We've got a customer for a palm-sized toy quadcopter with a camera, ready to fly. He's an importer who supplies two big toy chains: 100,000 a year. The chains reopen the price every spring, so I want the craft to leave us at 15 dollars or less. That's without the handset and charging lead, which he already has. The handset is 2.4 GHz, and the lead charges a single 3.7 V lithium cell outside the craft, through a keyed two-pin plug of 2.0 mm pitch.

It has to sit in their gift tray, 150 x 150 mm and 40 mm deep, with the propellers on and in any position. Ready to fly it mustn't weigh more than 55 g, and one charge has to give 6.6 minutes of hovering (the 0.11 h in his spec). Video is 640 x 480, looking ahead and a bit down, onto a microSD card that the user can pull out. People will swap cells between flights, without tools, and they need to see which way it's facing in a dim room. It'll hit floors and door frames, so it should take 10 N upward at any one landing point, and 10 N from the front on whatever stands up on top. He wants a racing-car look in metallic red and black. His returns desk must be able to change a motor with a small screwdriver and no soldering iron.

You know our set-up: toys and small electronics, with our own moulding presses, spray booth, printing, board line and assembly benches. Toolmakers, motor and battery houses, spring makers, stampers, die casters, turning shops, foam cutters and box printers are all close by.

**Design reasoning**

**What the tray and the 6.6 minutes leave me**

The tray sets the propellers. Four in a square measure one spacing plus one diameter across. With 13.5 mm between neighbouring discs, 70 mm propellers would need 2 x 70 + 13.5 = 153.5 mm, which is too much. I take 60 mm. The motors stand 73.5 mm apart, 52 mm from the centre on the diagonals, and the craft sweeps 133.5 mm.

It should lift about twice its weight, or it can't climb and steer at once. I expect 25 g from each propeller at 22,000 rpm, for 1.2 mN m. A 7 x 20 mm brushed coreless motor runs at 48,000 rpm without load on 3.7 V, so it gives 3.7 V / 5,027 rad/s = 0.74 mN m per ampere. At standstill it draws 3.3 A and gives 2.45 mN m. At 22,000 rpm 54% of that is left, 1.3 mN m, so on paper it can drive the propeller directly. That's only about a tenth over the expected 1.2, before the voltage falls, so thrust is to be measured. A geared motor would suit a larger propeller, which the tray forbids, and adds two gears and a shaft at every corner. Brushless motors would last longer but need a three-phase driver each. The 15 dollar aim rules out both.

I estimate 47 g ready to fly and 2.8 A in hover. A 380 mAh cell then lasts 0.38 / 2.8 x 60 = 8.1 minutes to empty. Hover power rises with mass to the power 1.5, so at the full 55 g the current would be 3.5 A and the cell would be flat after 6.4 minutes. Flight time is therefore the tighter limit on mass. Motors and cell already take 24 g, so the plastic gets walls of about 1 mm.

**An egg, four arms, four pods**

The cell is the heaviest single piece and belongs in the middle. I stack a recorder board, the cell in a holder, and a flight board, inside an egg 56 x 42 mm. One board under the cell would bury the motor plugs, and the returns desk would have to strip the craft to reach them. With two boards, the plugs face up as soon as the roof is off, and the card comes out low in the left flank.

At 100,000 a year everything structural is injection moulded. The egg parts at its widest plane, 15.5 mm above the floor, so both halves draw; the lower needs slides only for the card's slot and the switch's. ABS is cheap and takes the metallic lacquer. Black areas are separate mouldings, which saves masking two colours.

I could mould the arms onto the lower shell. Then one broken arm would scrap the shell, and four sloping wire bores would need cores inside one tool. Separate arms let one tool, parted in the arm's upright plane with two core pins meeting in the bore, make all 400,000. The pods are alike too. Each is a 26.5 mm ring split 8 mm above the floor, so both halves draw along the motor's axis.

The motor is pushed up into a slotted tower, where four crush ribs 6.8 mm across grip the 7 mm can. Thrust presses it against the tower's top plate. The lower half's ledge stands 0.2 mm under the can. The hub clears the tower's neck by 0.6 mm, or by 0.4 with the can down on that ledge. The propellers are PP, which bends on a strike. Their 0.95 ± 0.03 mm bore is 0.02 to 0.08 mm tight on the 1 mm shaft.

**Ten newtons under one foot**

The foot is 28 mm outside the face of the arm's collar, so the arm's neck sees 280 N mm. The neck is 4.8 x 4.6 mm with a 2.7 mm bore: a section modulus of about 15.2 mm³, and 18 MPa. ABS yields near 40. The neck sits in a notch of the lower shell and the upper shell squeezes it from above. At the pod, an upright key behind both rims and two flats carry the moment.

The pod joint is softer than the neck. I estimate that it tilts about 5° under the full 10 N. The blades turn some 21 mm above the pod's seam, so their tips move 1.8 mm inward.

That matters at the tail. The racing-car look gets a wing on two posts. With full rear corners, the rear blades would pass it by only about 0.9 mm, and a hard landing on a rear foot could bring a blade to the wing, nick it and throw chips. So its rear corners are cut back until the blades pass 2.7 mm off. Under the full 10 N that leaves 2.7 - 1.8 = 0.9 mm, and a blade would touch only if the pod tilted about 7°. How far a loaded pod really tilts is to be tested.

A 10 N push from the front acts 7 mm above the rear lips of the posts' sockets: 10 x 7 / 2 = 35 N mm on each post. Posts of 2 mm would see 45 MPa, just past yield, and a push right over one post doubles it. The posts are therefore 3 mm thick, which gives 70 / 2.65 = 26 MPa even then. The extra millimetre lies toward the front, where the sockets are deeper.

**Cell, door and wires**

The tail is a door on two upright pins trapped between the shells. A screwed lid would need a tool at every change of cell. A moulded tongue with a barb overlaps a rib of the roof by 0.55 mm, and a shelf on the door's free side rides on a ledge, so the door can't sag out of its catch. Held rigidly at its root, the tongue would see about 2% strain (1.5 x 1.05 x 0.55 / 6.3²). The door's thin wall gives as well, which eases it. The cell is plugged outside the tail, and the plug pair is tucked into the door's hollow.

Full throttle draws 7.4 A, against 9.5 A continuous from a 25 C cell. Four stalled motors would draw 13.3 A, or 15.1 A from a full cell at 4.2 V. The plug bears 15 A in bursts, so the controller limits the current to 11 A. I expect the current reading to be about 14% high, so the limit may act near 9.6 A, still above full throttle.

Each arm carries two motor leads and two lamp leads to one keyed four-way plug. White lamps in the front arms, blue in the rear and two lit headlamp lenses are meant to show which way it faces. The camera looks 20° down from the nose.

**Putting it together, and taking it apart**

The recorder goes into the lower shell tilted, switch lever first. Then come camera, holder, its screws and the plate over them, the four finished arms, the flight board and its plugs, and the door. The roof, with trim, lenses and wing glued on, carries no wire. Four screws from below close it. Cell, card and propellers go in last.

To change a motor, take out the cell, pull the propeller, undo four shell screws, turn the other blades clear of the roof and lift it off, then unplug that arm and lift it out. Motor and lamp share a plug, so the spare is a whole arm with pod, motor, lamp and plug already wired. He has to stock four kinds, because motor sense and lamp colour pair differently at each corner. All sixteen screws are 1.2 x 4 mm.

**Check against the brief**

- Tray: met, 133.5 x 133.5 mm over the turning propellers and 32.8 mm high, against 150 x 150 and 40.
- Mass: 47 g estimated against 55; to be weighed.
- Hover, 6.6 minutes: to be tested. It takes 81% of the cell at 2.8 A, and the voltage falls meanwhile.
- Camera, card, 3.7 V cell and its plug: met, with 640 x 480 video, a microSD card that pulls out and two pins at 2.0 mm. Binding with his handset is to be tested.
- Cell change without tools: not shown. The barb's back stands at 65°, so friction above 1 / tan 65° = 0.47, which ABS on ABS can reach, may jam it. The pull must be worked out and the back eased to suit; the catch's life is to be tested.
- Facing in a dim room: to be tested. It's white in front and blue behind, but seen level, the pods' rims hide the arm lamps. If their glow is too faint, their 6 mA must go up.
- Look: met, red lacquer with black mouldings.
- 10 N on one foot: to be tested. On paper the neck holds and the rear blades miss the wing by 0.9 mm, but the pod's tilt is an estimate, and I'm unsure of the pod bottom, lower shell and holder, whose stresses must be worked out before tooling.
- 10 N on the wing: to be tested. On paper a post that takes the whole push sees 26 MPa, against a yield near 40, but the glue in the shallow sockets is unproven.
- Motor change: met with a ready-wired spare arm, no soldering. Two swapped plugs would put motors on the wrong channels, and it wouldn't fly until they were put right. Each socket needs its leads' colours printed beside it, which isn't in the model yet.
- 15 dollars: not costed; it must be before we quote. One arm, one pod pair, direct drive, brushed motors and ABS serve it.

A trade-off and a hazard remain. The shells, holder and propellers need steep shut-offs in their moulds, which will wear. Both holder screws lie under the cell, their heads 0.4 mm below the floor. Through a mere film, one that works loose could press into the pouch and start a fire, so a stiff plate of 0.3 mm glass-epoxy is glued over them into a recess in the floor. It lies flush: its edges can't catch the pouch, and it doesn't lift the cell, which the door's catch clears by only 0.3 mm as it bends. Whether 0.3 mm and the glue hold back a loose screw is to be tested. If they don't, the screws must move out from under the cell.

design.py (build123d, millimetres) builds the pieces and their assembly, and ends with product, the parts list, where each made piece names the folder of its shop programs. Its other words: bodies: what moves as one, the first standing still; joins: how the copies of a body hold; joints: a tree, each at 0 in the pose drawn; after: joints that move first; holds_by: the pair that keeps a setting, or hand, or load; loose: taken away before the rest moves; stops: copies that meet at the end of a range; cables: drawn only; order: each copy with the way it comes from, and how far; show: about six seconds of the product at work; limbs: a latch, tab or flap that bends as part of its piece; yearly: how many are made in a year; spec: the ratings, loads, sizes and flows of such a product; turn: leaves its place by turning; aside: pushed off its place meanwhile; drives: what moves each axis; tools: tool points with their payload; balances: it walks, flies, swims or balances; tolerances: datums, sizes and fits that matter, by piece. Part 1 of 2:

FILE: design.py
"""Palm-sized camera quadcopter: an egg-shaped body, four ribbed arms and four ring pods, each with a coreless motor."""

from functools import cache
from math import cos, hypot, radians, sin, tan

from build123d import *


WALL = 1
DRAFT = 1
GLUE = 0.03  # bond line under a glued face
PLAY = 0.1  # each side, where moulded edges slip together
SQUEEZE = 0.04  # each side, where screwed halves clamp an arm
LEAD_IN = 0.3
FAR = 40  # reach of a cut that runs right through
UP = (Align.CENTER, Align.CENTER, Align.MIN)

# Body. The nose points to -y, the craft's left is +x.
BODY_L, BODY_W = 56, 42
SEAM = 15.5
CROWN, BELLY = 17, 13  # above and below the seam
PANEL_RISE = 0.3
PANEL = [(0, -26.4), (3.6, -25.6), (6.7, -23.3), (9.2, -19.3), (11.3, -14.3), (12.7, -8.5), (11.9, -4.2), (10.4, 0.5), (9.6, 5.5), (9.3, 11), (8.2, 15), (4.8, 17.5), (0, 18.2)]
TRIM_EDGE = [(13, -29), (15.5, -22), (17.3, -15), (17.4, -9.5), (16.4, -5.6), (14.2, -2), (12.8, 3), (11.9, 11), (11.4, 18.5), (11, 24), (10.6, 29)]
TRIM_SILL = [(-23.1, 17.2), (-20, 18.8), (-14.5, 21.6), (-9, 23.4), (-4, 24)]  # y, z: the trim's lower edge, from the nose back over the arms
TRIM_T, TRIM_BED = 1, 1.2  # the trim, and the shell's wall under it
RAIL = [(15.4, -7.4, 0.4), (13.3, -4, 1.2), (11.8, -0.5, 2.1), (11.1, 3, 2.7), (10.8, 6.5, 2.9), (10.6, 10, 2.6), (10.5, 12.4, 1.9), (10.5, 13.6, 0.7)]  # x, y, height
RAIL_W = 1.7
LENS_EDGE = [(9.3, -25), (10, -22), (11.3, -18.4), (12.8, -14), (14.1, -9.3)]  # x, y: inner edge
LENS_SILL = [(-25, 17.9), (-21.5, 19.6), (-17.2, 22), (-13, 24.1), (-9.3, 27.2)]  # y, z: lower edge
LENS_RISE = 0.3
LIGHT_AT, LIGHT_L, LIGHT_W, LIGHT_TURN = (12.1, -16.9), 5.6, 3, 68  # window under each lens
LENS_PEG, LENS_PEG_D, LENS_PEG_FOOT = (13.5, -13.3), 0.9, 22.8
SPOILER_FRONT = [(0, 18.7), (5.4, 18), (8.2, 16.6), (9.8, 15.3)]
SPOILER_SIDE = [(9.8, 15.3), (9.6, 17.5), (7.5, 21.8)]  # cut back at the rear, clear of the blades when a landing tilts a pod
SPOILER_REAR = [(7.5, 21.8), (4.3, 23.1), (0, 23.5)]
SPOILER_Z, SPOILER_SPAN, SPOILER_ARCH, SPOILER_T = 26.4, 24.4, 4.6, 1.1
SPOILER_CORNER, SPOILER_EDGE = 2.5, 0.3
STRUT_X, STRUT_Y, STRUT_D, STRUT_FOOT = 6, 19.8, 3, 23.2
SHELL_SCREWS = [(7, -23.2), (-7, -23.2), (12.5, 19), (-12.5, 19)]
SHELL_SEAT = SEAM - 1.3
GUIDE_X, GUIDE_Y, GUIDE_RISE = 17.8, 5.6, 1.3  # ribs that locate the upper shell

# Tapping screw 1.2 x 4 and its bosses
SCREW_D, SCREW_L, SCREW_HEAD_D, SCREW_HEAD_H = 1.2, 4, 2.3, 1
PILOT_D, PILOT_DEPTH = 0.9, SCREW_L + 0.5
CLEAR_D, WELL_D, BOSS_D, WELL_BOSS_D = 1.4, 2.5, 2.9, 4.4

# Pods, each about its motor axis, with the arm toward -x
MOTOR_R = 52
POD_D, POD_SEAM, RIM_H = 26.5, 8, 3.2
SLOPE = 19  # of the arms and of the pods' spokes
WINDOW_R, SPOKE_W, ARM_SPOKE_W, SPOKE_ANGLE = 12, 2.6, 3.8, 78
SPOKE_T = {1: 1.2, -1: 1}  # of the top and of the bottom
WINDOW_CORNER, ARM_WINDOW_CORNER = 2.4, 3.6
TOWER_D, TOWER_FOOT, TOWER_TOP, TOWER_BORE = 10.2, 13.1, 24.6, 7.15
GRIP_D, GRIP_RIB_R = 6.8, 0.6  # crush ribs that hold the can
TOWER_SLOT_W, TOWER_SLOT_Z, TOWER_SLOT_R = 3, 15, 3.2
NECK_D, NECK_H, NECK_BORE = 4.6, 0.8, 2.8
CUP_D, CUP_FOOT, CUP_TOP, CUP_BORE, CUP_FLOOR, CUP_LEDGE_D = 9.4, 1.1, 10.2, 7.15, 2.65, 5.6
LEAD_SLOT_W, CAN_PLAY = 3, 0.2
CUP_RIB_R, CUP_RIB_W, CUP_RIB_TOP = 6.7, 1.4, 9
SKIRT, HUB_CORNER = 0.4, 1.2  # where the spokes blend into tower and cup
JAW_Y, JAW_T, JAW_DEPTH = 1.2, 1.2, 1  # two ribs under the wide spoke bear on the arm, opposite the bottom's seat
POD_SCREW_R, POD_SEAT = 10.6, POD_SEAM - 1.4
POD_GUIDE_ANGLE, POD_GUIDE_W, POD_GUIDE_RISE = 32, 1.2, 1.4
FOOT_D, FOOT_T = 7.6, 1.5

# Arms, each along x from the face of its collar
ARM_ROOT, ARM_Z = 24, 13.16
ARM_D, RIB_D, RIB_W, RIB_FIRST, RIB_PITCH, RIBS = 6.5, 7.6, 1, 0.9, 2.15, 7
COLLAR_D, COLLAR_L, COLLAR_CORNER = 8.2, 4, 2.8
TENON_W, TENON_H, TENON_L, FLANGE_T = 4.8, 4.6, 3.6, 1  # square neck in the body
FLATS, FLAT_TOP, FLAT_BOTTOM, ARM_L = 4.4, 14.6, 16.3, 19.8  # flats in the pod
KEY_R, KEY_W, KEY_H = 10.6, 8.6, 4.7  # upright key behind both halves' rims
SEAM_W, SEAM_DEPTH = 0.25, 0.1  # along each side
ARM_BORE, GROOVE_W, GROOVE_H, GROOVE_FROM = 2.5, 5, 1.3, 9  # wire way
LAMP_D, LAMP_L, LAMP_GRIP, LAMP_SEAT_L, LAMP_LEG, LAMP_PITCH = 3, 4.8, 0.1, 2, 1.6, 2.54  # 3 mm LED

# Coreless motor 7 x 20
MOTOR_D, MOTOR_L, SHAFT_D, SHAFT_L, MOTOR_NOSE = 7, 20, 1, 6, 2.5
MOTOR_Z = TOWER_TOP - WALL  # front face

# Propellers
PROP_D, PROP_Z, HUB_D, HUB_H = 60, 26, 3.8, 4.5  # the hub clears the tower's neck, also with the can down on its ledge
HUB_BORE, HUB_BORE_LIMIT = 0.95, 0.03  # tight on the 1 mm shaft at both limits
BLADE_EDGE = [(0.8, 1.5), (3, 2.35), (8, 3.7), (13, 4.2), (18, 4.2), (23, 3.8), (29.6, 2.6)]  # radius, half chord
BLADE_TWIST = [(0, 1.9, 34), (5, 2, 27), (10, 1.9, 21), (15, 1.7, 17), (20, 1.5, 14), (25, 1.3, 12), (31, 1.1, 10)]  # radius, depth under the hub's top, pitch angle
BLADE_T, BLADE_EDGE_T, CAMBER = 0.85, 0.5, 0.018
# name, direction of the arm, of the blades, and sense from above (1 anticlockwise)
ROTORS = [("front left", -45, 57.5, -1), ("front right", -135, -16.5, 1), ("rear right", 135, 68, -1), ("rear left", 45, -18, 1)]

# Battery door: the cap of the tail
TAIL_Y, DOOR_Y, DOOR_TOP, DOOR_GAP = 22.1, 22.3, 21.4, 0.15
TAIL_TOP = DOOR_TOP + DOOR_GAP
HINGE_X, HINGE_Y = 11.8, 22.2
KNUCKLE_D, KNUCKLE_H, PIN_D, PIN_L, EYE_D, EYE_BORE, EYE_H = 2.2, 6, 1.6, 1.6, 3.6, 1.8, 1.5
TAB_X, TAB_H, TAB_T = -15.3, 3, 1.2
LUG_AT, LUG_W, LUG_L = (-12.7, 21.2), 1.6, 2  # the tab shuts against it
TONGUE_X, TONGUE_W, TONGUE_T, TONGUE_TAPER, TONGUE_TIP, TONGUE_ROOT, TONGUE_WAY = -3, 6, 1, 0.1, 17, 24.4, 8.4  # ends over the cell's sealed end, which does not swell
BARB_H, BARB_LAND, BARB_BACK, BARB_SIDE, TIP_T = 0.7, 0.3, 65, 30, 0.5
KEEPER_X, KEEPER_Y, KEEPER_W, KEEPER_T = -4.8, 19.2, 5, 1.2
SHELF_X, SHELF_W, SHELF_T, SHELF_TIP, SHELF_RAMP, LEDGE_Z = -4.1, 3, 1.25, 19.9, 0.75, 9.65  # the door's free side rides up on a ledge, under the catch
BUFFER_AT, BUFFER_W, BUFFER_H, PAD_T, PAD_SQUEEZE = (7.3, 14), 5, 4, 1.5, 0.4  # x, z: a foam pad keeps the cell home
DOOR_SWING, CATCH_BEND = 121, 6

# Camera, along z from the face of its lens
CAMERA_Y, CAMERA_Z, CAMERA_TILT = -24.5, 9.7, 20
BARREL_D, BARREL_FLATS, BARREL_L, CAMERA_W, CAMERA_L = 5.6, 4.8, 3.6, 6, 6.2
CHIN_W, CHIN_Y, CHIN_TOP = 7.4, -23.4, 13.4

# Belly
CARD_NOTCH_X, CARD_NOTCH_L, CARD_Y = 9, 15, 1.5
CARD_L, CARD_W, CARD_T, CARD_END = 15, 11, 0.76, 11  # microSD
CARD_SLOT_W, CARD_SLOT_H = 12, 1.5
CARD_SOCKET_X, CARD_SOCKET_L, CARD_SOCKET_W, CARD_SOCKET_H = 7, 11.4, 12, 1.42
MIC_AT, GLOW_AT, PINHOLE_D = (-5.5, -12), (-8.5, 10.5), 1.3
FLANK_SEAM_X, FLANK_SEAM_TOP = -16, 11  # a fine seam under the switch, from collar to collar
MIC_D, MIC_H = 4, 1.3
SWITCH_X, SWITCH_L, SWITCH_W, SWITCH_H, SWITCH_PITCH, SWITCH_HOLE = -15.35, 8.5, 3.7, 3.5, 2.5, 0.9
LEVER_L, LEVER_W, LEVER_T, LEVER_TRAVEL = 4, 2, 1.5, 2

# Boards
BOARD_T = 0.8
RECORDER_Z, RECORDER_EDGE = 9, 7.7
RECORDER = [(RECORDER_EDGE, -14.6), (RECORDER_EDGE, 15.3), (4.7, 18.3), (-5.3, 18.3), (-14, 8.5), (-16.3, 4), (-16.3, -4), (-14, -8.5), (-8.6, -14.6)]
RECORDER_SCREWS = [(-7, -6.8), (0, 16)]
ENCODER_AT, ENCODER_WINDOW, FLEX_Y = (-1.5, 2.4), 11, -12.6  # the video chip, and the mouth of the camera's connector
FLIGHT_Z, FLIGHT_SCREWS = 22.4, [(11.9, 0), (-11.9, 0)]
FLIGHT = [(7.5, -17.5), (10, -15.3), (12.3, -12.8), (13.6, -10.3), (13.6, 10.3), (10, 14.5)]  # left half
HEADLAMP_AT, HEADLAMP_TURN, HEADLAMP_W, HEADLAMP_L, HEADLAMP_H = (10, -13.8), 40, 1.6, 1.2, 0.6  # side-view LED behind each lens
AERIAL_PAD = (-7, -15.9)

# Molex Pico-EZmate, 1.2 mm pitch: the plugs are pressed in from above
WAY_PITCH, SOCKET_ENDS, SOCKET_L, SOCKET_H, SOCKET_WALL, SOCKET_FLOOR, SOCKET_LIP, MATED_H = 1.2, 3, 4.5, 1.4, 0.7, 0.2, 0.4, 1.55
ARM_WAYS, ARM_MOUTH, LINK_WAYS, LINK_MOUTH = 4, (12.6, 5.7), 5, (-6.6, 0)
LAMP_MINUS, MOTOR_PLUS, MOTOR_MINUS, LAMP_PLUS = 1, 2, 3, 4  # the ways of every arm's plug and socket
LEAD_D, LEAD_BEND, LINK_PADS = 0.6, 2, [(-12.45, y) for y in (2.6, 4.2, 5.8, 7.4)]

# Cell 752036, 38 long with its protection board; its plug and its holder
CELL_L, CELL_W, CELL_T, CELL_Y, CELL_SWELL = 38, 20, 7.5, 1.9, 0.9
PLUG_L, PLUG_OUT, PLUG_W, PLUG_T, PLUG_PITCH = 6, 4, 5.4, 3.4, 2  # two pins at 2.0 mm
PLUG_PLACE, PLUG_TILT = (-2.1, 23.2, 15), 25  # stowed in the door's hollow
CELL_LEAD_D, RELIEF_X, CELL_PAD_Y, CELL_PAD_PITCH = 1.1, 3.2, 2.9, 2.4  # the socket's leads are gripped between the rear hoop and the flight board
HOLDER_Z, HOLDER_T, HOLDER_PLAY, HOLDER_TAIL, HOLDER_RAMP = 10.9, 1, 0.3, 19.6, 1.6
SILL_END, SILL_H, STOP_H, STOP_T, HOOP_W, HOOP_Y, HOOP_RAMP = 16.6, 2.6, 7.5, 1.1, 3, (-10.7, 6.5), 0.5
FINGER_T = 1.2  # on the camera
STOOL_X, HOLDER_FOOT, HOLDER_FOOT_D = 9.5, (11.4, 13.6), 2  # under the flight board, and under the holder's sills
FLOOR_T, PLATE_W, PLATE_L, PLATE_T, PLATE_Y = 1.1, 18, 26.1, 0.3, 4.55  # the holder's floor, and the stiff plate flush in it, between the screw heads and the cell
FLOOR_TOP = HOLDER_Z + FLOOR_T
CELL_Z = FLOOR_TOP
BAY_W, BAY_TOP = CELL_W + 2 * HOLDER_PLAY, CELL_Z + CELL_T + CELL_SWELL
RECORDER_TOP, FLIGHT_TOP = RECORDER_Z + BOARD_T, FLIGHT_Z + BOARD_T
HOLDER_SEAT = RECORDER_Z + SCREW_L - 2 * SCREW_D  # leaves two diameters of thread in the boss
CELL_FRONT, CELL_END = CELL_Y - CELL_L / 2, CELL_Y + CELL_L / 2
BUFFER_Y = CELL_END + PAD_T - PAD_SQUEEZE
BARB_Y = KEEPER_Y - PLAY / 2 - (BARB_H - DOOR_GAP) / tan(radians(BARB_BACK))  # rear edge of its crest

CORNERS = [Rot(0, 0, way) for _, way, _, _ in ROTORS]
ARM_AT = Pos(ARM_ROOT, 0, ARM_Z) * Rot(0, SLOPE, 0)
ARMS = [corner * ARM_AT for corner in CORNERS]
PODS = [corner * Pos(MOTOR_R, 0, 0) for corner in CORNERS]
ARM_IN_POD = Pos(-MOTOR_R, 0, 0) * ARM_AT
POD_SCREWS = [(POD_SCREW_R * cos(radians(SPOKE_ANGLE)), side * POD_SCREW_R * sin(radians(SPOKE_ANGLE))) for side in (1, -1)]
CAMERA_AT = Pos(0, CAMERA_Y, CAMERA_Z) * Rot(CAMERA_TILT - 90, 0, 0)
STRUTS = [(STRUT_X, STRUT_Y), (-STRUT_X, STRUT_Y)]
HINGE = (HINGE_X, HINGE_Y)
SIDES = [(1 if pod.position.X > 0 else -1, 1 if pod.position.Y > 0 else -1) for pod in PODS]
ARM_SOCKETS = [Pos(sx * ARM_MOUTH[0], sy * ARM_MOUTH[1], FLIGHT_TOP) * Rot(0, 0, 90 - 90 * sx) for sx, sy in SIDES]
LINK_SOCKET = Pos(*LINK_MOUTH, FLIGHT_TOP) * Rot(0, 0, 180)
HEADLAMPS = [Pos(side * HEADLAMP_AT[0], HEADLAMP_AT[1], FLIGHT_TOP) * Rot(0, 0, side * (90 - HEADLAMP_TURN) - 90) for side in (1, -1)]
CELL_PADS = [(RELIEF_X + side * CELL_PAD_PITCH / 2, CELL_PAD_Y) for side in (-1, 1)]
PLUG_AT = Pos(*PLUG_PLACE) * Rot(0, -PLUG_TILT, 0)


def block(x0, x1, y0, y1, z0, z1):
    return Solid.make_box(x1 - x0, y1 - y0, z1 - z0, Plane((x0, y0, z0)))


def pin(at, tip, root, d, draft=DRAFT):
    """An upright boss or core pin, d across at the height of its tip and widening toward its root."""
    length = abs(root - tip)
    plane = Plane((*at, tip), z_dir=(0, 0, root - tip))
    return Solid.make_cone(d / 2, d / 2 + length * tan(radians(draft)), length, plane) if draft else Solid.make_cylinder(d / 2, length, plane)


def rib(at, tip, root, x, y, draft=DRAFT):
    """The same with a rectangular section, x by y at its tip."""
    grow = 2 * abs(root - tip) * tan(radians(draft))
    return Solid.make_loft([Wire.make_rect(x + more, y + more, Plane((*at, z))) for z, more in ((tip, 0), (root, grow))], ruled=True)


def both_sides(half):
    """A run of points on +x and its mirror image, in order round the outline."""
    return half + [(-x, y) for x, y in reversed(half) if x]


def grown(points, by, closed):
    """Points of an anticlockwise outline, moved outward."""
    last = len(points) - 1
    ends = [(points[k - 1], points[(k + 1) % (last + 1)]) if closed else (points[max(k - 1, 0)], points[min(k + 1, last)]) for k in range(last + 1)]
    return [(x + by * (b[1] - a[1]) / hypot(b[0] - a[0], b[1] - a[1]), y - by * (b[0] - a[0]) / hypot(b[0] - a[0], b[1] - a[1])) for (x, y), (a, b) in zip(points, ends)]


@cache
def egg(side, grow=0):
    """The body's half above (1) or below (-1) the seam, grown outward."""
    half = Solid.make_sphere(1, Plane((0, 0, 0), x_dir=(0, side, 0), z_dir=(0, 0, side)), angle1=0)
    stretch = Matrix([[BODY_W / 2 + grow, 0, 0, 0], [0, BODY_L / 2 + grow, 0, 0], [0, 0, (CROWN if side > 0 else BELLY) + grow, SEAM], [0, 0, 0, 1]])
    dome = half.transform_geometry(stretch).faces().sort_by(SortBy.AREA)[-1]
    rim = max(dome.edges(), key=lambda edge: edge.length)
    return Solid(Shell([dome, Face(Wire([rim]))])).fix()


def crown_z(x, y):
    return SEAM + CROWN * (1 - (2 * x / BODY_W) ** 2 - (2 * y / BODY_L) ** 2) ** 0.5


@cache
def panel_zone(grow=0):
    with BuildPart() as zone:
        with BuildSketch():
            with BuildLine():
                Spline(*grown(both_sides(PANEL), grow, True), periodic=True)
            make_face()
        extrude(amount=FAR)
    return zone.part


@cache
def trim_zone(grow=0):
    """The band round the top panel, seen from above."""
    edge = grown(TRIM_EDGE, grow, False)
    with BuildPart() as zone:
        with BuildSketch():
            with BuildLine():
                left = Spline(*edge)
                right = Spline(*[(-x, y) for x, y in edge])
                Line(left @ 0, right @ 0)
                Line(left @ 1, right @ 1)
            make_face()
        extrude(amount=FAR)
        add(panel_zone(-grow), mode=Mode.SUBTRACT)
    return zone.part


def sill(run, grow):
    """All that lies under a line along the flank, given by y and z."""
    run = [(y, z + grow) for y, z in run]
    with BuildPart() as under:
        with BuildSketch(Plane.YZ):
            with BuildLine():
                Spline(*run)
                Polyline(run[-1], (run[-1][0], -1), (run[0][0] - 5 - grow, -1), run[0])
            make_face()
        extrude(amount=FAR, both=True)
    return under.part


def ledges(grow=0):
    """What the trim's recess leaves standing: over the front arms and over the door."""
    return [sill([(y - grow / 2, z) for y, z in TRIM_SILL], grow), block(-FAR, FAR, 0, FAR, -1, TAIL_TOP + grow)]


def lens_zone(side, grow=0):
    edge = [(side * (x - grow), y) for x, y in LENS_EDGE]
    with BuildPart() as zone:
        with BuildSketch():
            with BuildLine():
                Spline(*edge)
                Polyline(edge[-1], (side * FAR / 2, edge[-1][1]), (side * FAR / 2, edge[0][1]), edge[0])
            make_face()
        extrude(amount=FAR, dir=(0, 0, 1))
        add(sill(LENS_SILL, -grow), mode=Mode.SUBTRACT)
    return zone.part


def collars(side):
    """The four collars' parts on one side of the seam."""
    with BuildPart() as collar:
        with BuildSketch(Plane.YZ):
            Circle(COLLAR_D / 2)
            with BuildSketch() as shoulders:  # fuller above the axis, so that the lower shell draws
                Rectangle(COLLAR_D, COLLAR_D / 2, align=(Align.CENTER, Align.MIN))
                fillet(shoulders.vertices().group_by(Axis.Y)[-1], COLLAR_CORNER)
        extrude(amount=-COLLAR_L)
        fillet(collar.edges().group_by(Axis.X)[-1], 0.4)
    return [(arm * collar.part.solid()).split(Plane.XY.offset(SEAM), Keep.TOP if side > 0 else Keep.BOTTOM) for arm in ARMS]


def tail_opening(side):
    """The room of the door, with draft away from the seam."""
    top = TAIL_TOP if side > 0 else SEAM - BELLY
    corners = [(TAIL_Y, SEAM), (TAIL_Y + abs(top - SEAM) * tan(radians(DRAFT)), top), (FAR, top), (FAR, SEAM)]
    return Solid.extrude(Face(Wire.make_polygon([(-FAR / 2, y, z) for y, z in corners])), (FAR, 0, 0))


def eye_face(side):
    return SEAM + side * (KNUCKLE_H / 2 + DOOR_GAP)


def eye(side, length=EYE_H):
    """The boss of a shell that takes one of the door's pins."""
    return pin(HINGE, eye_face(side), eye_face(side) + side * length, EYE_D)


def eye_bore(side):
    """The hole for a pin, its lead-in, and the knuckle's room."""
    face = eye_face(side)
    return [pin(HINGE, face + side * EYE_H, face, EYE_BORE, 0), pin(HINGE, face + side * LEAD_IN, face, EYE_BORE, 30), knuckle_room(side)]


def knuckle_room(side):
    """From an eye to the seam; flat in front, where it leaves the screw's boss its wall."""
    behind = rib((HINGE_X, HINGE_Y - KNUCKLE_D / 2 - DOOR_GAP + EYE_D), eye_face(side), SEAM - side, 2 * EYE_D, 2 * EYE_D, 0.6)
    return pin(HINGE, eye_face(side), SEAM - side, EYE_D + PLAY) & behind


def lug(side):
    return rib(LUG_AT, SEAM + side * TAB_H / 2, SEAM, LUG_W, LUG_L)


def pilot(at, seat, way):
    """The hole for a screw whose head bears at this height."""
    return pin(at, seat + way * PILOT_DEPTH, seat, PILOT_D, 0.5)


@cache
def upper_room(grow=0):
    """The upper shell's hollow: its wall steps in under the trim."""
    with BuildPart() as room:
        add(egg(1, grow - WALL))
        with BuildPart(mode=Mode.SUBTRACT):
            add(trim_zone(WALL - grow))
            add(egg(1, grow - TRIM_T - TRIM_BED), mode=Mode.SUBTRACT)
            add(ledges(grow - 1.2 * WALL), mode=Mode.SUBTRACT)
            add(block(-TONGUE_WAY - grow, TONGUE_WAY + grow, 0, FAR, 0, TAIL_TOP + grow), mode=Mode.SUBTRACT)
    return room.part


@cache
def make_upper_shell():
    roof = SEAM + CROWN
    with BuildPart() as shell:
        add(egg(1, PANEL_RISE))
        add(panel_zone(0.4), mode=Mode.INTERSECT)
        add(egg(1))
        add([*collars(1), lug(1)])
        with BuildPart(mode=Mode.SUBTRACT):  # recess for the trim
            add(trim_zone())
            add([egg(1, -TRIM_T)], mode=Mode.SUBTRACT)
            add(ledges(), mode=Mode.SUBTRACT)
        with BuildPart(mode=Mode.SUBTRACT):  # the hollow, less what stands in it
            add(upper_room())
            add([pin(at, SEAM, roof, BOSS_D) for at in SHELL_SCREWS], mode=Mode.SUBTRACT)
            add([pin(at, STRUT_FOOT - WALL, roof, STRUT_D + 2 * PLAY + 2 * WALL) for at in STRUTS], mode=Mode.SUBTRACT)
            add([corner * rib((ARM_ROOT, 0), SEAM, roof, 1.5 * TENON_L - 2 * LEAD_IN, KEEPER_T) for corner in CORNERS], mode=Mode.SUBTRACT)  # bear on the arms' necks
            add(rib((KEEPER_X, KEEPER_Y + KEEPER_T / 2), TAIL_TOP, roof, KEEPER_W, KEEPER_T), mode=Mode.SUBTRACT)
            add(rib((KEEPER_X, (KEEPER_Y + KEEPER_T / 2 + TONGUE_ROOT) / 2), TAIL_TOP, roof, WALL, TONGUE_ROOT - KEEPER_Y - KEEPER_T / 2), mode=Mode.SUBTRACT)  # keeps the barb down as the door swings
            add([eye(1, CROWN), rib((HINGE_X + LEAD_IN, HINGE_Y - EYE_D / 2), eye_face(1), roof, 2 * WALL, 1.5 * WALL)], mode=Mode.SUBTRACT)  # the eye is tied to its screw's boss
        add(tail_opening(1), mode=Mode.SUBTRACT)
        add(eye(1))
        add(eye_bore(1), mode=Mode.SUBTRACT)
        with Locations(*ARMS):  # seats of the arms' necks
            Box(2 * TENON_L + 2 * FLANGE_T, TENON_W + 2 * PLAY, TENON_H - 2 * SQUEEZE, mode=Mode.SUBTRACT)
        with BuildSketch(Plane.XY.offset(SEAM + 2 * WALL)):  # light windows, and holes for the lenses' pegs
            with Locations(LIGHT_AT):
                SlotOverall(LIGHT_L, LIGHT_W, rotation=LIGHT_TURN)
            with Locations(LENS_PEG):
                Circle(LENS_PEG_D / 2 + PLAY / 2)
            mirror(about=Plane.YZ)
        extrude(amount=CROWN, dir=(0, 0, 1), mode=Mode.SUBTRACT)
        add([pin(at, STRUT_FOOT, roof, STRUT_D + 2 * PLAY) for at in STRUTS], mode=Mode.SUBTRACT)
        add([pilot(at, SHELL_SEAT, 1) for at in SHELL_SCREWS], mode=Mode.SUBTRACT)
    return shell.part


def rail(side):
    """One of the trim's two raised rails."""
    sections = []
    for x, y, height in RAIL:
        top, half = crown_z(x, y) + height, RAIL_W / 2
        foot, flare = top - 6, half + 5 * tan(radians(2))
        a, b, c, d, e = [(side * x + dx, y, z) for dx, z in ((-flare, foot), (-half, top - half), (0, top), (half, top - half), (flare, foot))]
        sections.append(Wire([Edge.make_line(a, b), Edge.make_three_point_arc(b, c, d), Edge.make_line(d, e), Edge.make_line(e, a)]))
    return Solid.make_loft(sections)


@cache
def make_trim():
    with BuildPart() as trim:
        add(egg(1, 0.1))
        add([rail(1), rail(-1)])
        add(trim_zone(-PLAY), mode=Mode.INTERSECT)
        add(egg(1, GLUE - TRIM_T), mode=Mode.SUBTRACT)
        add(ledges(PLAY), mode=Mode.SUBTRACT)
        add([lens_zone(side, PLAY) for side in (1, -1)], mode=Mode.SUBTRACT)
        add([pin(at, STRUT_FOOT, SEAM + CROWN, STRUT_D + 2 * PLAY) for at in STRUTS], mode=Mode.SUBTRACT)
    return trim.part


@cache
def make_left_lens():
    with BuildPart() as lens:
        add(egg(1, LENS_RISE))
        add(lens_zone(1), mode=Mode.INTERSECT)
        add(egg(1, GLUE - TRIM_T), mode=Mode.SUBTRACT)
        add(pin(LENS_PEG, LENS_PEG_FOOT, crown_z(*LENS_PEG) - LENS_RISE, LENS_PEG_D, 0))
    return lens.part


def make_right_lens():
    with BuildPart() as lens:
        add(mirror(make_left_lens(), about=Plane.YZ, mode=Mode.PRIVATE))
    return lens.part


def spoiler_arch(depth):
    """All that lies this deep or deeper under the spoiler's top."""
    with BuildPart() as arch:
        with BuildSketch(Plane.XZ.offset(-FAR)):
            with Locations((0, SPOILER_Z)):
                Ellipse(SPOILER_SPAN / 2 - 0.8 * depth, SPOILER_ARCH - depth)
        extrude(amount=FAR)
    return arch.part


@cache
def make_spoiler():
    with BuildPart() as spoiler:
        with BuildSketch(Plane.XY.offset(SPOILER_Z)) as plan:
            with BuildLine():
                Spline(*both_sides(SPOILER_FRONT[::-1]))
                Spline(*both_sides(SPOILER_REAR))
                for side in (1, -1):
                    ThreePointArc(*[(side * x, y) for x, y in SPOILER_SIDE])
            make_face()
            fillet(plan.vertices().group_by(Axis.Y)[0], 0.6)
            fillet(plan.vertices().group_by(Axis.Y)[-1], SPOILER_CORNER)
        extrude(amount=2 * SPOILER_ARCH, dir=(0, 0, 1))
        add(spoiler_arch(0), mode=Mode.INTERSECT)
        fillet(spoiler.faces().sort_by(Axis.Z)[-1].edges(), SPOILER_EDGE)
        add(spoiler_arch(SPOILER_T), mode=Mode.SUBTRACT)
        add([pin(at, STRUT_FOOT, SPOILER_Z + SPOILER_ARCH - SPOILER_T, STRUT_D) for at in STRUTS])
    return spoiler.part


def chin_window(grow=0):
    """The opening under the nose, in front of the camera's wall."""
    with BuildPart() as window:
        with BuildSketch():
            with Locations((0, CHIN_Y + FAR / 8)):
                SlotCenterToCenter(FAR / 4, CHIN_W + 2 * grow, rotation=90)
        extrude(amount=CHIN_TOP + 0.5)
        split(bisect_by=Plane(CAMERA_AT).offset(BARREL_L - WALL + grow), keep=Keep.BOTTOM)
    return window.part


def card_notch(grow=0):
    return rib((CARD_NOTCH_X + FAR / 4, CARD_Y), RECORDER_Z + grow, 0, FAR / 2 + 2 * grow, CARD_NOTCH_L + 2 * grow, 2)


def card_slot(reach=FAR / 4):
    return block(CARD_NOTCH_X - WALL - 0.5, CARD_NOTCH_X + reach, CARD_Y - CARD_SLOT_W / 2, CARD_Y + CARD_SLOT_W / 2, RECORDER_Z - CARD_SLOT_H, RECORDER_Z)


def switch_slot():
    half, z = (LEVER_W + LEVER_TRAVEL + 1) / 2, RECORDER_TOP + SWITCH_W / 2
    return block(-FAR, SWITCH_X - SWITCH_H / 2 - 0.6, -half, half, z - LEVER_T / 2 - 0.5, z + LEVER_T / 2 + 0.5)


def arm_bed():
    """The lower shell's notch for an arm's neck. It grips the neck's sides, so that the arm stays in it while the body is open."""
    return rib((-TENON_L / 2, 0), SQUEEZE - TENON_H / 2, TENON_H, TENON_L + 2 * FLANGE_T, TENON_W - 2 * SQUEEZE, 0.6)


def bed_mouth():
    return rib((ARM_ROOT - 1, 0), SEAM - 2 * LEAD_IN, SEAM + LEAD_IN, TENON_L + FLANGE_T, TENON_W - 2 * SQUEEZE, 30)


@cache
def make_lower_shell():
    pad = rib((0, 0), TENON_H, -10, 4 * TENON_L, TENON_W + PLAY + 2 * WALL).split(Plane.YZ.offset(PLAY - TENON_L))  # the arm's flange hooks behind it
    with BuildPart() as shell:
        add(egg(-1))
        with BuildPart(mode=Mode.SUBTRACT):
            add(rib((FLANK_SEAM_X, 0), FLANK_SEAM_TOP, 0, SEAM_W, BODY_L / 2))
            add(egg(-1, -SEAM_DEPTH), mode=Mode.SUBTRACT)
        add([*collars(-1), lug(-1)])
        with BuildPart(mode=Mode.SUBTRACT):  # the hollow, less what stands in it
            add(egg(-1, -WALL))
            add([arm * pad for arm in ARMS], mode=Mode.SUBTRACT)
            add([pin(at, SEAM, 0, WELL_BOSS_D, 0.5) for at in SHELL_SCREWS], mode=Mode.SUBTRACT)
            add([pin(at, RECORDER_Z, 0, BOSS_D) for at in RECORDER_SCREWS], mode=Mode.SUBTRACT)
            add([pin((sx * HOLDER_FOOT[0], sy * HOLDER_FOOT[1]), HOLDER_Z, 0, HOLDER_FOOT_D) for sx, sy in SIDES], mode=Mode.SUBTRACT)
            add(eye(-1, BELLY), mode=Mode.SUBTRACT)
            add(card_notch(WALL), mode=Mode.SUBTRACT)
            add(rib((KEEPER_X, TAIL_Y), LEDGE_Z, 0, KEEPER_T, 2 * (TAIL_Y - SHELF_TIP)), mode=Mode.SUBTRACT)  # the door's ledge
            add([rib((x * (GUIDE_X + 2), y * GUIDE_Y), SEAM, RECORDER_TOP, 4, WALL) for x in (1, -1) for y in (1, -1)], mode=Mode.SUBTRACT)
            with BuildPart(mode=Mode.SUBTRACT):  # the camera's wall and its cheeks
                add(rib((0, CHIN_Y), CHIN_TOP, 0, CHIN_W + 2 * WALL, FAR / 4))
                split(bisect_by=Plane(CAMERA_AT).offset(BARREL_L), keep=Keep.BOTTOM)
        with BuildSketch(Plane.XZ.offset(GUIDE_Y), Plane.XZ.offset(-GUIDE_Y)):  # the guides' tips, with their lead-in
            Polygon((GUIDE_X, SEAM), (GUIDE_X + 1.5, SEAM), (GUIDE_X + 1.5, SEAM + GUIDE_RISE / 3), (GUIDE_X + 0.9, SEAM + GUIDE_RISE), (GUIDE_X, SEAM + GUIDE_RISE), align=None)
            mirror(about=Plane.YZ)
        extrude(amount=WALL / 2, both=True)
        add(tail_opening(-1), mode=Mode.SUBTRACT)
        add(eye(-1))
        add(eye_bore(-1), mode=Mode.SUBTRACT)
        add([*[arm * arm_bed() for arm in ARMS], *[corner * bed_mouth() for corner in CORNERS]], mode=Mode.SUBTRACT)
        add(chin_window(), mode=Mode.SUBTRACT)
        with BuildSketch(Plane(CAMERA_AT).offset(BARREL_L - WALL - 0.2)):  # fork for the lens barrel
            with Locations((0, -BARREL_D / 2)):
                SlotCenterToCenter(BARREL_D, BARREL_D + 2 * PLAY, rotation=90)
        extrude(amount=WALL + 0.4, mode=Mode.SUBTRACT)
        add(card_notch(), mode=Mode.SUBTRACT)
        add([card_slot(), switch_slot()], mode=Mode.SUBTRACT)
        add([pin(at, RECORDER_Z, 0, PINHOLE_D, 0) for at in (MIC_AT, GLOW_AT)], mode=Mode.SUBTRACT)
        add([pin(at, SHELL_SEAT, 0, WELL_D) for at in SHELL_SCREWS], mode=Mode.SUBTRACT)
        add([pin(at, SHELL_SEAT, SEAM, CLEAR_D, 0) for at in SHELL_SCREWS], mode=Mode.SUBTRACT)
        add([pilot(at, HOLDER_SEAT, -1) for at in RECORDER_SCREWS], mode=Mode.SUBTRACT)
    return shell.part


def tongue():
    """The door's spring catch. Its barb has a lead-in in front and on the hinge's side, which meets the tail first, and a steep back that a pull still opens."""
    under, crest, end = DOOR_TOP - TONGUE_T, DOOR_TOP + BARB_H, BODY_L / 2
    tip, foot = under + 1.5 * TONGUE_TAPER, BARB_Y + (BARB_H - TONGUE_TAPER) / tan(radians(BARB_BACK))
    with BuildPart() as catch:
        with BuildSketch(Plane.YZ.offset(TONGUE_X)):
            Polygon((TONGUE_TIP, tip), (end, under - TONGUE_TAPER), (end, DOOR_TOP - TONGUE_TAPER / 5), (foot, DOOR_TOP + TONGUE_TAPER), (BARB_Y, crest), (BARB_Y - BARB_LAND, crest), (TONGUE_TIP, tip + TIP_T), align=None)
        extrude(amount=TONGUE_W, both=True)
        with BuildSketch(Plane.XY.offset(SEAM)):
            with Locations((TONGUE_X, end)):
                Trapezoid(TONGUE_W, end - TONGUE_TIP, 90 - DRAFT / 1.5, rotation=180, align=(Align.CENTER, Align.MIN))
        extrude(amount=CROWN, mode=Mode.INTERSECT)
        split(bisect_by=Plane((TONGUE_X + TONGUE_W / 2, end, DOOR_TOP - TONGUE_TAPER), z_dir=(tan(radians(BARB_SIDE)), -tan(radians(DRAFT / 2)), 1)), keep=Keep.BOTTOM)
    return catch.part


@cache
def make_door():
    with BuildPart() as door:
        add([egg(1), egg(-1)])
        add([egg(1, -WALL), egg(-1, -WALL)], mode=Mode.SUBTRACT)
        add(block(-FAR, HINGE_X, DOOR_Y, FAR, 0, DOOR_TOP), mode=Mode.INTERSECT)
        for side in (1, -1):  # room for the shells' eyes, and a pin with its lead-in
            root = SEAM + side * KNUCKLE_H / 2
            add(pin(HINGE, root, SEAM + side * BELLY, EYE_D + 2 * DOOR_GAP, 0), mode=Mode.SUBTRACT)
            add(pin(HINGE, root + side * PIN_L, root, PIN_D, 0))
            chamfer(door.edges(Select.LAST).filter_by(GeomType.CIRCLE).sort_by(Axis.Z)[-1 if side > 0 else 0], LEAD_IN)
        with Locations((*HINGE, SEAM)):
            Cylinder(KNUCKLE_D / 2, KNUCKLE_H)
        with BuildSketch(Plane.XZ.offset(-DOOR_Y)):  # finger tab
            with Locations(((TAB_X - HINGE_X) / 2, SEAM)):
                RectangleRounded(-TAB_X - HINGE_X, TAB_H, 0.8)
        extrude(amount=-TAB_T)
        with BuildPart():  # what stands in the hollow
            add(tongue())
            with BuildSketch(Plane.YZ.offset(SHELF_X)):  # shelf
                sole = LEDGE_Z + PLAY / 2
                Polygon((SHELF_TIP, sole + SHELF_T - TIP_T), (SHELF_TIP + SHELF_RAMP, sole), (TAIL_Y + 3, sole), (TAIL_Y + 3, sole + SHELF_T + PLAY / 2), (SHELF_TIP, sole + SHELF_T), align=None)
            extrude(amount=SHELF_W / 2, both=True)
            with BuildSketch(Plane.XZ.offset(-BUFFER_Y)):  # the pad's seat stands near the hinge, which takes most of a knock
                with Locations(BUFFER_AT):
                    Rectangle(BUFFER_W, BUFFER_H)
                    Rectangle(BUFFER_W - 2 * WALL, BUFFER_H - 2 * WALL, mode=Mode.SUBTRACT)
            extrude(amount=-FAR / 8, taper=-0.6)
            add([egg(1, -WALL / 3), egg(-1, -WALL / 3)], mode=Mode.INTERSECT)
    return door.part


def make_cell_pad():
    with BuildPart() as pad:
        Box(BUFFER_W, BUFFER_H, PAD_T, align=UP)
    return pad.part


def under_hoop(y):
    """The bay under one of the holder's hoops, open through the floor, with a lead-in toward the tail."""
    front, rear = y - HOOP_W, y + HOOP_W / 2
    with BuildPart() as bay:
        with BuildSketch(Plane.YZ):
            Polygon((front, 0), (rear + 1, 0), (rear + 1, BAY_TOP + HOOP_RAMP), (rear, BAY_TOP + HOOP_RAMP), (rear - WALL, BAY_TOP), (front, BAY_TOP), align=None)
        extrude(amount=BAY_W, both=True)
        add(rib((0, y), BAY_TOP + HOOP_RAMP, HOLDER_Z - 2, BAY_W, HOOP_W + 0.4, 0.5), mode=Mode.INTERSECT)
    return bay.part


@cache
def make_holder():
    front, hoop_top = CELL_FRONT - STOP_T, BAY_TOP + HOLDER_T
    with BuildPart() as holder:
        with BuildSketch(Plane.XY.offset(HOLDER_Z)) as plan:
            with Locations((0, front)):
                Rectangle(BAY_W + 2 * HOLDER_T, SILL_END - front, align=(Align.CENTER, Align.MIN))
            chamfer(plan.vertices().group_by(Axis.Y)[0], HOLDER_T / 2)
        extrude(amount=SILL_H)
        with BuildSketch(Plane.XY.offset(FLOOR_TOP)):  # the bay between the sills, which open toward the tail
            Polygon(*both_sides([(BAY_W / 2, CELL_FRONT), (BAY_W / 2, SILL_END - WALL), (BAY_W / 2 + HOOP_RAMP, SILL_END)]), align=None)
        extrude(amount=SILL_H, mode=Mode.SUBTRACT)
        with BuildSketch(Plane.YZ):  # the floor's tail is a ramp
            knee = HOLDER_TAIL - HOLDER_RAMP
            Polygon((SILL_END, HOLDER_Z), (knee, HOLDER_Z), (HOLDER_TAIL, HOLDER_Z - HOLDER_T), (HOLDER_TAIL, HOLDER_Z), (knee, FLOOR_TOP), (SILL_END, FLOOR_TOP), align=None)
        extrude(amount=CELL_W / 2 - WALL, both=True)
        with Locations((*ENCODER_AT, HOLDER_Z)):
            Box(ENCODER_WINDOW, ENCODER_WINDOW, HOLDER_T, align=UP, mode=Mode.SUBTRACT)
        with Locations((0, PLATE_Y, FLOOR_TOP - PLATE_T - GLUE)):  # recess for the plate
            Box(PLATE_W + 2 * PLAY, PLATE_L + 2 * PLAY, WALL, align=UP, mode=Mode.SUBTRACT)
        with BuildSketch(Plane.XY.offset(HOLDER_Z + SILL_H)):  # a wall stops the cell's whole end
            with Locations((0, CELL_FRONT - STOP_T / 2)):
                Rectangle(BAY_W, STOP_T)
        extrude(amount=STOP_H - SILL_H, taper=0.55)
        for y in HOOP_Y:
            add(rib((0, y), hoop_top, HOLDER_Z, BAY_W + 2 * STOP_T, HOOP_W, 0.5))
            add(under_hoop(y), mode=Mode.SUBTRACT)
        stools = [(side * STOOL_X, y) for side in (1, -1) for y in HOOP_Y] + [(RELIEF_X + side * (CELL_LEAD_D + WALL / 2), HOOP_Y[1]) for side in (1, -1)]
        add([rib(at, FLIGHT_Z, hoop_top, WALL, HOOP_W - WALL) for at in stools])
        with BuildSketch(Plane.YZ):  # finger that holds the camera back and top
            with BuildLine():
                heel, corner, tip, nail = [CAMERA_AT * Pos(0, -y, z) for y, z in ((-0.6, CAMERA_L), (CAMERA_W / 2, CAMERA_L), (CAMERA_W / 2, CAMERA_L - 1), (CAMERA_W / 2 + FINGER_T, CAMERA_L - 1))]
                Polyline((front + PLAY, heel.position.Z), *[(p.position.Y, p.position.Z) for p in (heel, corner, tip, nail)], (front + PLAY, nail.position.Z + 0.6), close=True)
            make_face()
        extrude(amount=CAMERA_W / 4, both=True)
        add([pin(at, FLIGHT_Z, HOLDER_Z, BOSS_D, 0.55) for at in FLIGHT_SCREWS])
        add([pilot(at, FLIGHT_TOP, -1) for at in FLIGHT_SCREWS], mode=Mode.SUBTRACT)
        add([pin(at, RECORDER_TOP, HOLDER_SEAT + SCREW_HEAD_H, WELL_BOSS_D) for at in RECORDER_SCREWS])
        add([pin(at, HOLDER_SEAT, FLOOR_TOP, WELL_D) for at in RECORDER_SCREWS], mode=Mode.SUBTRACT)
        add([pin(at, RECORDER_TOP, HOLDER_SEAT, CLEAR_D, 0) for at in RECORDER_SCREWS], mode=Mode.SUBTRACT)
    return holder.part


def make_cell_plate():
    with BuildPart() as plate:
        with BuildSketch():
            Rectangle(PLATE_W, PLATE_L)
        extrude(amount=PLATE_T)
    return plate.part


def arm_bore():
    """The wire way. Two grooves lead the motor's wires past the lamp, two more take its legs, and all four run out without a step."""
    with BuildPart() as bore:
        for reach in (ARM_L - GROOVE_FROM, -TENON_L - FLANGE_T - GROOVE_FROM):
            with BuildSketch(Plane.YZ.offset(GROOVE_FROM)):
                Circle(ARM_BORE / 2)
            extrude(amount=reach, taper=-0.6)
        for mouth, width, turn in ((GROOVE_W, GROOVE_H, 0), (LAMP_D + 0.4, 0.9, 90)):
            for x, span in ((GROOVE_FROM, ARM_BORE - 0.1), (ARM_L, mouth)):
                with BuildSketch(Plane.YZ.offset(x)):
                    SlotOverall(span, width - (ARM_L - x) / 50, rotation=turn)
            loft(ruled=True)
        with BuildSketch(Plane.YZ.offset(ARM_L)):
            Circle((LAMP_D - LAMP_GRIP) / 2)
        extrude(amount=-LAMP_SEAT_L)
        with BuildSketch(Plane.YZ.offset(ARM_L - LEAD_IN)):
            Circle((LAMP_D - LAMP_GRIP) / 2 - 0.02)
        extrude(amount=LEAD_IN, taper=-30)
    return bore.part


def arm_key():
    """In the pod's frame: the arm's key, squeezed between the rims and the jaw. It takes a landing's moment as shear along the pod's seam."""
    with BuildPart() as key:
        with Locations((0, 0, POD_SEAM)):
            Cylinder(POD_D / 2 - WALL, KEY_H)
        chamfer(key.edges().filter_by(GeomType.CIRCLE), LEAD_IN)
        with BuildSketch(Plane.XZ):
            with Locations((-KEY_R, POD_SEAM)):
                Rectangle(KEY_H, KEY_H - PLAY / 2, align=(Align.MAX, Align.CENTER))
        extrude(amount=KEY_W / 2, both=True, taper=0.6, mode=Mode.INTERSECT)
    return key.part

@cache
def make_arm():
    inner = -TENON_L - FLANGE_T
    with BuildPart() as arm:
        with BuildSketch() as profile:
            with Locations((inner, 0)):
                Rectangle(ARM_L - inner, ARM_D / 2, align=Align.MIN)
            with Locations(*[(RIB_FIRST + k * RIB_PITCH, ARM_D / 2) for k in range(RIBS)]):
                with BuildSketch(mode=Mode.PRIVATE) as bead:
                    Trapezoid(RIB_W, RIB_D / 2 - ARM_D / 2 + 0.05, 70, align=(Align.CENTER, Align.MIN))
                    fillet(bead.vertices().group_by(Axis.Y)[-1], 0.35)
                add(bead.sketch.moved(Pos(0, -0.05)))
        revolve(axis=Axis.X)
        with BuildSketch():  # the seam follows the ribs
            Rectangle(FLAT_TOP, RIB_D, align=Align.MIN)
            add(profile.sketch.moved(Pos(0, -SEAM_DEPTH)), mode=Mode.SUBTRACT)
            mirror(about=Plane.XZ)
        extrude(amount=SEAM_W / 2, both=True, mode=Mode.SUBTRACT)
        with BuildSketch(Plane.YZ):  # square neck
            Circle(RIB_D)
            RectangleRounded(TENON_W, TENON_H, 0.6, mode=Mode.SUBTRACT)
        extrude(amount=-TENON_L, mode=Mode.SUBTRACT)
        add([block(inner, -TENON_L, -RIB_D, RIB_D, TENON_H / 2, RIB_D),
             block(FLAT_TOP, ARM_L, -RIB_D, RIB_D, FLATS / 2, RIB_D),
             block(FLAT_BOTTOM, ARM_L, -RIB_D, RIB_D, -RIB_D, -FLATS / 2)], mode=Mode.SUBTRACT)
        add(ARM_IN_POD.inverse() * arm_key())
        add(arm_bore(), mode=Mode.SUBTRACT)
    return arm.part


def deck_z(side, r, depth=0):
    """Height of a pod's spokes at radius r, this deep under their outer face."""
    return POD_SEAM + side * (RIM_H + (POD_D / 2 - r) * tan(radians(SLOPE)) - depth)


def pod_dish(side):
    """Rim and three spokes of a pod's top (1) or bottom (-1)."""
    rim, hub, lean = POD_D / 2, (TOWER_D if side > 0 else CUP_D) / 2 - 0.4, RIM_H * tan(radians(DRAFT))
    skirt = hub + 0.4 + SKIRT
    with BuildPart() as dish:
        with BuildSketch(Plane.XZ) as profile:
            with BuildLine():
                Polyline((rim, POD_SEAM), (rim - lean, deck_z(side, rim)), (hub, deck_z(side, hub)), (hub, deck_z(side, hub, SPOKE_T[side])),
                         (rim - WALL - lean, deck_z(side, rim - WALL, SPOKE_T[side])), (rim - WALL, POD_SEAM), close=True)
            make_face()
            fillet(profile.vertices().sort_by(Axis.X)[-2], 0.8)
            chamfer(profile.vertices().sort_by(Axis.X)[-1], 0.12)  # the seam's groove
        revolve(axis=Axis.Z)
        with BuildSketch() as windows:
            Circle(WINDOW_R)
            with PolarLocations(WINDOW_R / 2, 2, -SPOKE_ANGLE, 4 * SPOKE_ANGLE):
                Rectangle(WINDOW_R + 1, SPOKE_W, mode=Mode.SUBTRACT)
            with Locations((-WINDOW_R / 2, 0)):
                Rectangle(WINDOW_R + 1, ARM_SPOKE_W, mode=Mode.SUBTRACT)
            Circle(skirt, mode=Mode.SUBTRACT)
            fillet([v for v in windows.vertices() if v.X < 1 - WINDOW_R], ARM_WINDOW_CORNER)
            fillet([v for v in windows.vertices() if abs(v.Y) > WINDOW_R - 1], WINDOW_CORNER)
            fillet([v for v in windows.vertices() if hypot(v.X, v.Y) < skirt + 0.1], HUB_CORNER)
        extrude(amount=TOWER_TOP, mode=Mode.SUBTRACT)
        deck = dish.faces().filter_by(GeomType.CONE).sort_by(SortBy.AREA)[-8:].sort_by(Axis.Z)[-1 if side > 0 else 0]
        fillet([edge for window in deck.inner_wires() if window.length > POD_D and hypot(window.center().X, window.center().Y) > 1 for edge in window.edges()], 0.3)
    return dish.part


def pod_notch():
    """The opening in a pod's rim for the arm's flats."""
    with BuildPart() as notch:
        with BuildSketch(Plane(ARM_IN_POD * Pos(FLAT_TOP - 1, 0, 0) * Plane.YZ.location)):
            Circle(ARM_D / 2 + PLAY)
            Rectangle(RIB_D, FLATS - 2 * SQUEEZE, mode=Mode.INTERSECT)
        extrude(amount=ARM_L - FLAT_TOP + 1.2)
    return notch.part


def motor_seat():
    return pin((0, 0), MOTOR_Z, POD_SEAM, TOWER_BORE, 0.5)


@cache
def make_pod_top():
    with BuildPart() as top:
        with BuildSketch(Plane.XY.offset(TOWER_FOOT)):
            Circle(TOWER_D / 2)
        extrude(amount=TOWER_TOP - TOWER_FOOT, taper=DRAFT)
        fillet(top.edges().sort_by(Axis.Z)[-1], 0.7)
        with Locations((0, 0, TOWER_TOP)):
            Cylinder(NECK_D / 2, NECK_H, align=UP)
        fillet(top.edges().sort_by(Axis.Z)[-1], 0.3)
        with BuildPart(mode=Mode.SUBTRACT):  # four slots let the tower grip the can, and cool it
            with PolarLocations(TOWER_D / 2, 4):
                add(rib((0, 0), TOWER_SLOT_Z, PROP_Z, TOWER_D / 2, TOWER_SLOT_W - 0.2))
            add(pin((0, 0), PROP_Z, TOWER_FOOT, 2 * TOWER_SLOT_R), mode=Mode.SUBTRACT)
        add(pod_dish(1))
        add([motor_seat(), pin((0, 0), MOTOR_Z, PROP_Z, NECK_BORE, 0)], mode=Mode.SUBTRACT)
        with BuildPart(mode=Mode.PRIVATE) as grip:  # a sharp, straight crush rib with a lead-in
            with BuildSketch(Plane.XY.offset(TOWER_FOOT)):
                with Locations((GRIP_D / 2 + GRIP_RIB_R, 0)):
                    RegularPolygon(GRIP_RIB_R, 3, rotation=180)
            extrude(amount=MOTOR_Z - TOWER_FOOT)
            split(bisect_by=Plane((GRIP_D / 2, 0, TOWER_FOOT + WALL), z_dir=(3, 0, 1)))
        with PolarLocations(0, 4, 45):
            add(grip.part)
        add([pin(at, POD_SEAM, deck_z(1, POD_SCREW_R, 0.6), BOSS_D) for at in POD_SCREWS])
        with PolarLocations(POD_D / 2 - 1.2, 2, -SPOKE_ANGLE, 4 * SPOKE_ANGLE):  # ribs tie the bosses to the rim
            with Locations((0, 0, POD_SEAM)):
                Box(1.2, WALL, RIM_H - 0.3, align=UP)
        with BuildPart():  # the jaw: its two ribs run on to the tower and stiffen the spoke
            tip, heel, tower = (ARM_IN_POD * Pos(ARM_L, 0, FLATS / 2 - PLAY)).position, -KEY_R - SQUEEZE, TOWER_D / 2 - WALL / 2
            with BuildSketch(*[Plane.XZ.offset(side * JAW_Y) for side in (1, -1)]):
                Polygon((heel, tip.Z), (tip.X, tip.Z), (-tower, deck_z(1, tower, SPOKE_T[1] + JAW_DEPTH)), (-tower, deck_z(1, tower, WALL / 2)), (heel, deck_z(1, KEY_R, WALL / 2)), align=None)
            extrude(amount=JAW_T / 2, both=True)
        add([pilot(at, POD_SEAT, 1) for at in POD_SCREWS], mode=Mode.SUBTRACT)
        add(pod_notch(), mode=Mode.SUBTRACT)
    return top.part


@cache
def make_pod_bottom():
    can_end = MOTOR_Z - MOTOR_L - CAN_PLAY
    with BuildPart() as bottom:
        with BuildSketch(Plane.XZ) as cup:
            with BuildLine():
                bore, outer = CUP_BORE / 2, CUP_D / 2
                Polyline((0, FOOT_T), (FOOT_D / 2 + 0.1, FOOT_T), (FOOT_D / 2 + 0.1, CUP_FOOT), (outer, CUP_FOOT), (outer, deck_z(-1, outer, WALL / 2)), (outer - 0.12, CUP_TOP),
                         (bore + 0.3, CUP_TOP), (bore + 0.06, CUP_TOP - 0.4), (bore, can_end), (CUP_LEDGE_D / 2, can_end), (CUP_LEDGE_D / 2, CUP_FLOOR), (0, CUP_FLOOR), close=True)
            make_face()
            fillet(cup.vertices().group_by(Axis.Y)[0].sort_by(Axis.X)[-1], 0.4)
        revolve(axis=Axis.Z)
        add(rib((-CUP_D / 2 + 0.6, 0), CUP_FLOOR, CUP_TOP, 4, LEAD_SLOT_W), mode=Mode.SUBTRACT)  # the leads pass under the can's rim
        add(pod_dish(-1))
        with PolarLocations((CUP_D / 2 - WALL / 2 + CUP_RIB_R) / 2, 2, -SPOKE_ANGLE, 4 * SPOKE_ANGLE):  # ribs brace the cup on the narrow spokes
            add(rib((0, 0), CUP_RIB_TOP, deck_z(-1, CUP_RIB_R, WALL / 4), CUP_RIB_R - CUP_D / 2 + WALL / 2, CUP_RIB_W, 0.5))
        with BuildPart():  # screw bosses, which end in the spokes
            add([pin(at, POD_SEAM, CUP_FLOOR, WELL_BOSS_D, 0.5) for at in POD_SCREWS])
            with Locations((0, 0, deck_z(-1, 0, 0.3))):
                Cone(0, 2 * POD_D, 2 * POD_D * tan(radians(SLOPE)), align=UP, mode=Mode.INTERSECT)
        with PolarLocations(WINDOW_R - 0.9, 2, -POD_GUIDE_ANGLE, 4 * POD_GUIDE_ANGLE):  # guides locate the top
            with Locations((0, 0, deck_z(-1, WINDOW_R, 0.2))):
                Box(1.45, POD_GUIDE_W, POD_SEAM - deck_z(-1, WINDOW_R, 0.2), align=(Align.MIN, Align.CENTER, Align.MIN))
            with Locations((0, 0, POD_SEAM)):
                Box(WALL, POD_GUIDE_W, POD_GUIDE_RISE, align=(Align.MIN, Align.CENTER, Align.MIN))
        chamfer(bottom.edges(Select.LAST).group_by(Axis.Z)[-1].sort_by_distance((0, 0, POD_SEAM))[-2:], LEAD_IN)
        add([pin(at, POD_SEAT, 0, WELL_D, 0.5) for at in POD_SCREWS], mode=Mode.SUBTRACT)
        add([pin(at, POD_SEAT, POD_SEAM, CLEAR_D, 0) for at in POD_SCREWS], mode=Mode.SUBTRACT)
        add(pod_notch(), mode=Mode.SUBTRACT)
    return bottom.part


def make_foot():
    with BuildPart() as foot:
        Cylinder(FOOT_D / 2, FOOT_T, align=UP)
    return foot.part


def blade_point(row, across, lift=0):
    """A point on a blade's cambered middle surface; the leading edge is at +y."""
    r, depth, angle = row
    return (r, across, HUB_H - depth + across * tan(radians(angle)) - CAMBER * across**2 + lift)


@cache
def make_anticlockwise_propeller():
    sections = []
    for row in BLADE_TWIST:
        half = min(3 + row[0] / 5, 5)
        top, under = ([blade_point(row, y, way * t / 2) for y, t in ((-half, BLADE_EDGE_T), (0, BLADE_T), (half, BLADE_EDGE_T))] for way in (1, -1))
        sections.append(Wire([Edge.make_three_point_arc(*top), Edge.make_line(top[2], under[2]), Edge.make_three_point_arc(*under[::-1]), Edge.make_line(under[0], top[0])]))
    with BuildPart() as blade:
        with BuildSketch(Plane.XY.offset(-1)) as plan:
            with BuildLine():
                leading = Spline(*BLADE_EDGE)
                trailing = Spline(*[(r, -half) for r, half in BLADE_EDGE])
                ThreePointArc(leading @ 1, (PROP_D / 2, 0), trailing @ 1)
                Line(leading @ 0, trailing @ 0)
            make_face()
            fillet(plan.vertices().group_by(Axis.X)[-1], 1)
        extrude(amount=HUB_H + 2, dir=(0, 0, 1))
        add(Solid.make_loft(sections), mode=Mode.INTERSECT)
    with BuildPart() as propeller:
        Cylinder(HUB_D / 2, HUB_H, align=UP)
        fillet(propeller.edges().sort_by(Axis.Z)[-1], 0.4)
        with PolarLocations(0, 2):
            add(blade.part)
        with Locations((0, 0, HUB_H)):
            Hole(HUB_D / 4, 0.1)  # dimple round the gate
        Cylinder(HUB_BORE / 2, MOTOR_Z + SHAFT_L - PROP_Z, align=UP, mode=Mode.SUBTRACT)
        Cone(HUB_BORE / 2 + 0.25, HUB_BORE / 2, 0.3, align=UP, mode=Mode.SUBTRACT)
    return propeller.part


def make_clockwise_propeller():
    with BuildPart() as propeller:
        add(mirror(make_anticlockwise_propeller(), about=Plane.XZ, mode=Mode.PRIVATE))
    return propeller.part


def make_flight_board():
    with BuildPart() as board:
        with BuildSketch():
            Polygon(*both_sides(FLIGHT), align=None)
            with Locations(*FLIGHT_SCREWS):
                Circle(CLEAR_D / 2, mode=Mode.SUBTRACT)
        extrude(amount=BOARD_T)
    return board.part


def make_recorder_board():
    with BuildPart() as board:
        with BuildSketch():
            Polygon(*RECORDER, align=None)
            with Locations(*RECORDER_SCREWS):
                Circle(CLEAR_D / 2, mode=Mode.SUBTRACT)
            with Locations(*[(SWITCH_X, k * SWITCH_PITCH) for k in (-1, 0, 1)]):
                Circle(SWITCH_HOLE / 2, mode=Mode.SUBTRACT)
        extrude(amount=BOARD_T)
    return board.part


# Bought parts


def make_motor_can():
    with BuildPart() as can:
        with Locations((0, 0, -MOTOR_L)):
            Cylinder(MOTOR_D / 2, MOTOR_L, align=UP)
        fillet(can.edges().group_by(Axis.Z)[-1], 0.4)
        Cylinder(MOTOR_NOSE / 2, 0.5, align=UP)
        with Locations((0, 0, 0.5)):
            Hole(SHAFT_D / 2 + 0.03, MOTOR_L - 2.5)
    return can.part


def make_motor_shaft():
    with BuildPart() as shaft:
        with Locations((0, 0, 3 - MOTOR_L)):
            Cylinder(SHAFT_D / 2, SHAFT_L + MOTOR_L - 3, align=UP)
        chamfer(shaft.edges().group_by(Axis.Z)[-1], 0.1)
    return shaft.part


def make_lamp():
    """Along x from its base, with the legs cropped."""
    with BuildPart() as lamp:
        with BuildSketch(Plane.YZ):
            Circle(LAMP_D / 2)
        extrude(amount=LAMP_L)
        fillet(lamp.edges().sort_by(Axis.X)[-1], LAMP_D / 2 - 0.05)
        with Locations(*[(-LAMP_LEG / 2, side * LAMP_PITCH / 2, 0) for side in (1, -1)]):
            Box(LAMP_LEG, 0.4, 0.4)
    return lamp.part


def make_headlamp():
    """It shines along x."""
    with BuildPart() as lamp:
        with BuildSketch() as plan:
            Rectangle(HEADLAMP_L, HEADLAMP_W)
            fillet(plan.vertices().group_by(Axis.X)[-1], HEADLAMP_L / 2)
        extrude(amount=HEADLAMP_H)
    return lamp.part


def socket_width(ways):
    return (ways - 1) * WAY_PITCH + SOCKET_ENDS


def wire_plug_plan(ways, grip=0):
    """From the socket's mouth back along -x. One corner is cut, so that the plug goes in one way only."""
    with BuildSketch() as plan:
        with Locations(((SOCKET_WALL - SOCKET_LIP - SOCKET_L) / 2, 0)):
            Rectangle(SOCKET_L - SOCKET_WALL - SOCKET_LIP + grip, socket_width(ways) - 2 * SOCKET_WALL + grip)
        chamfer(plan.vertices().group_by(Axis.X)[0].sort_by(Axis.Y)[0], SOCKET_WALL)
    return plan.sketch
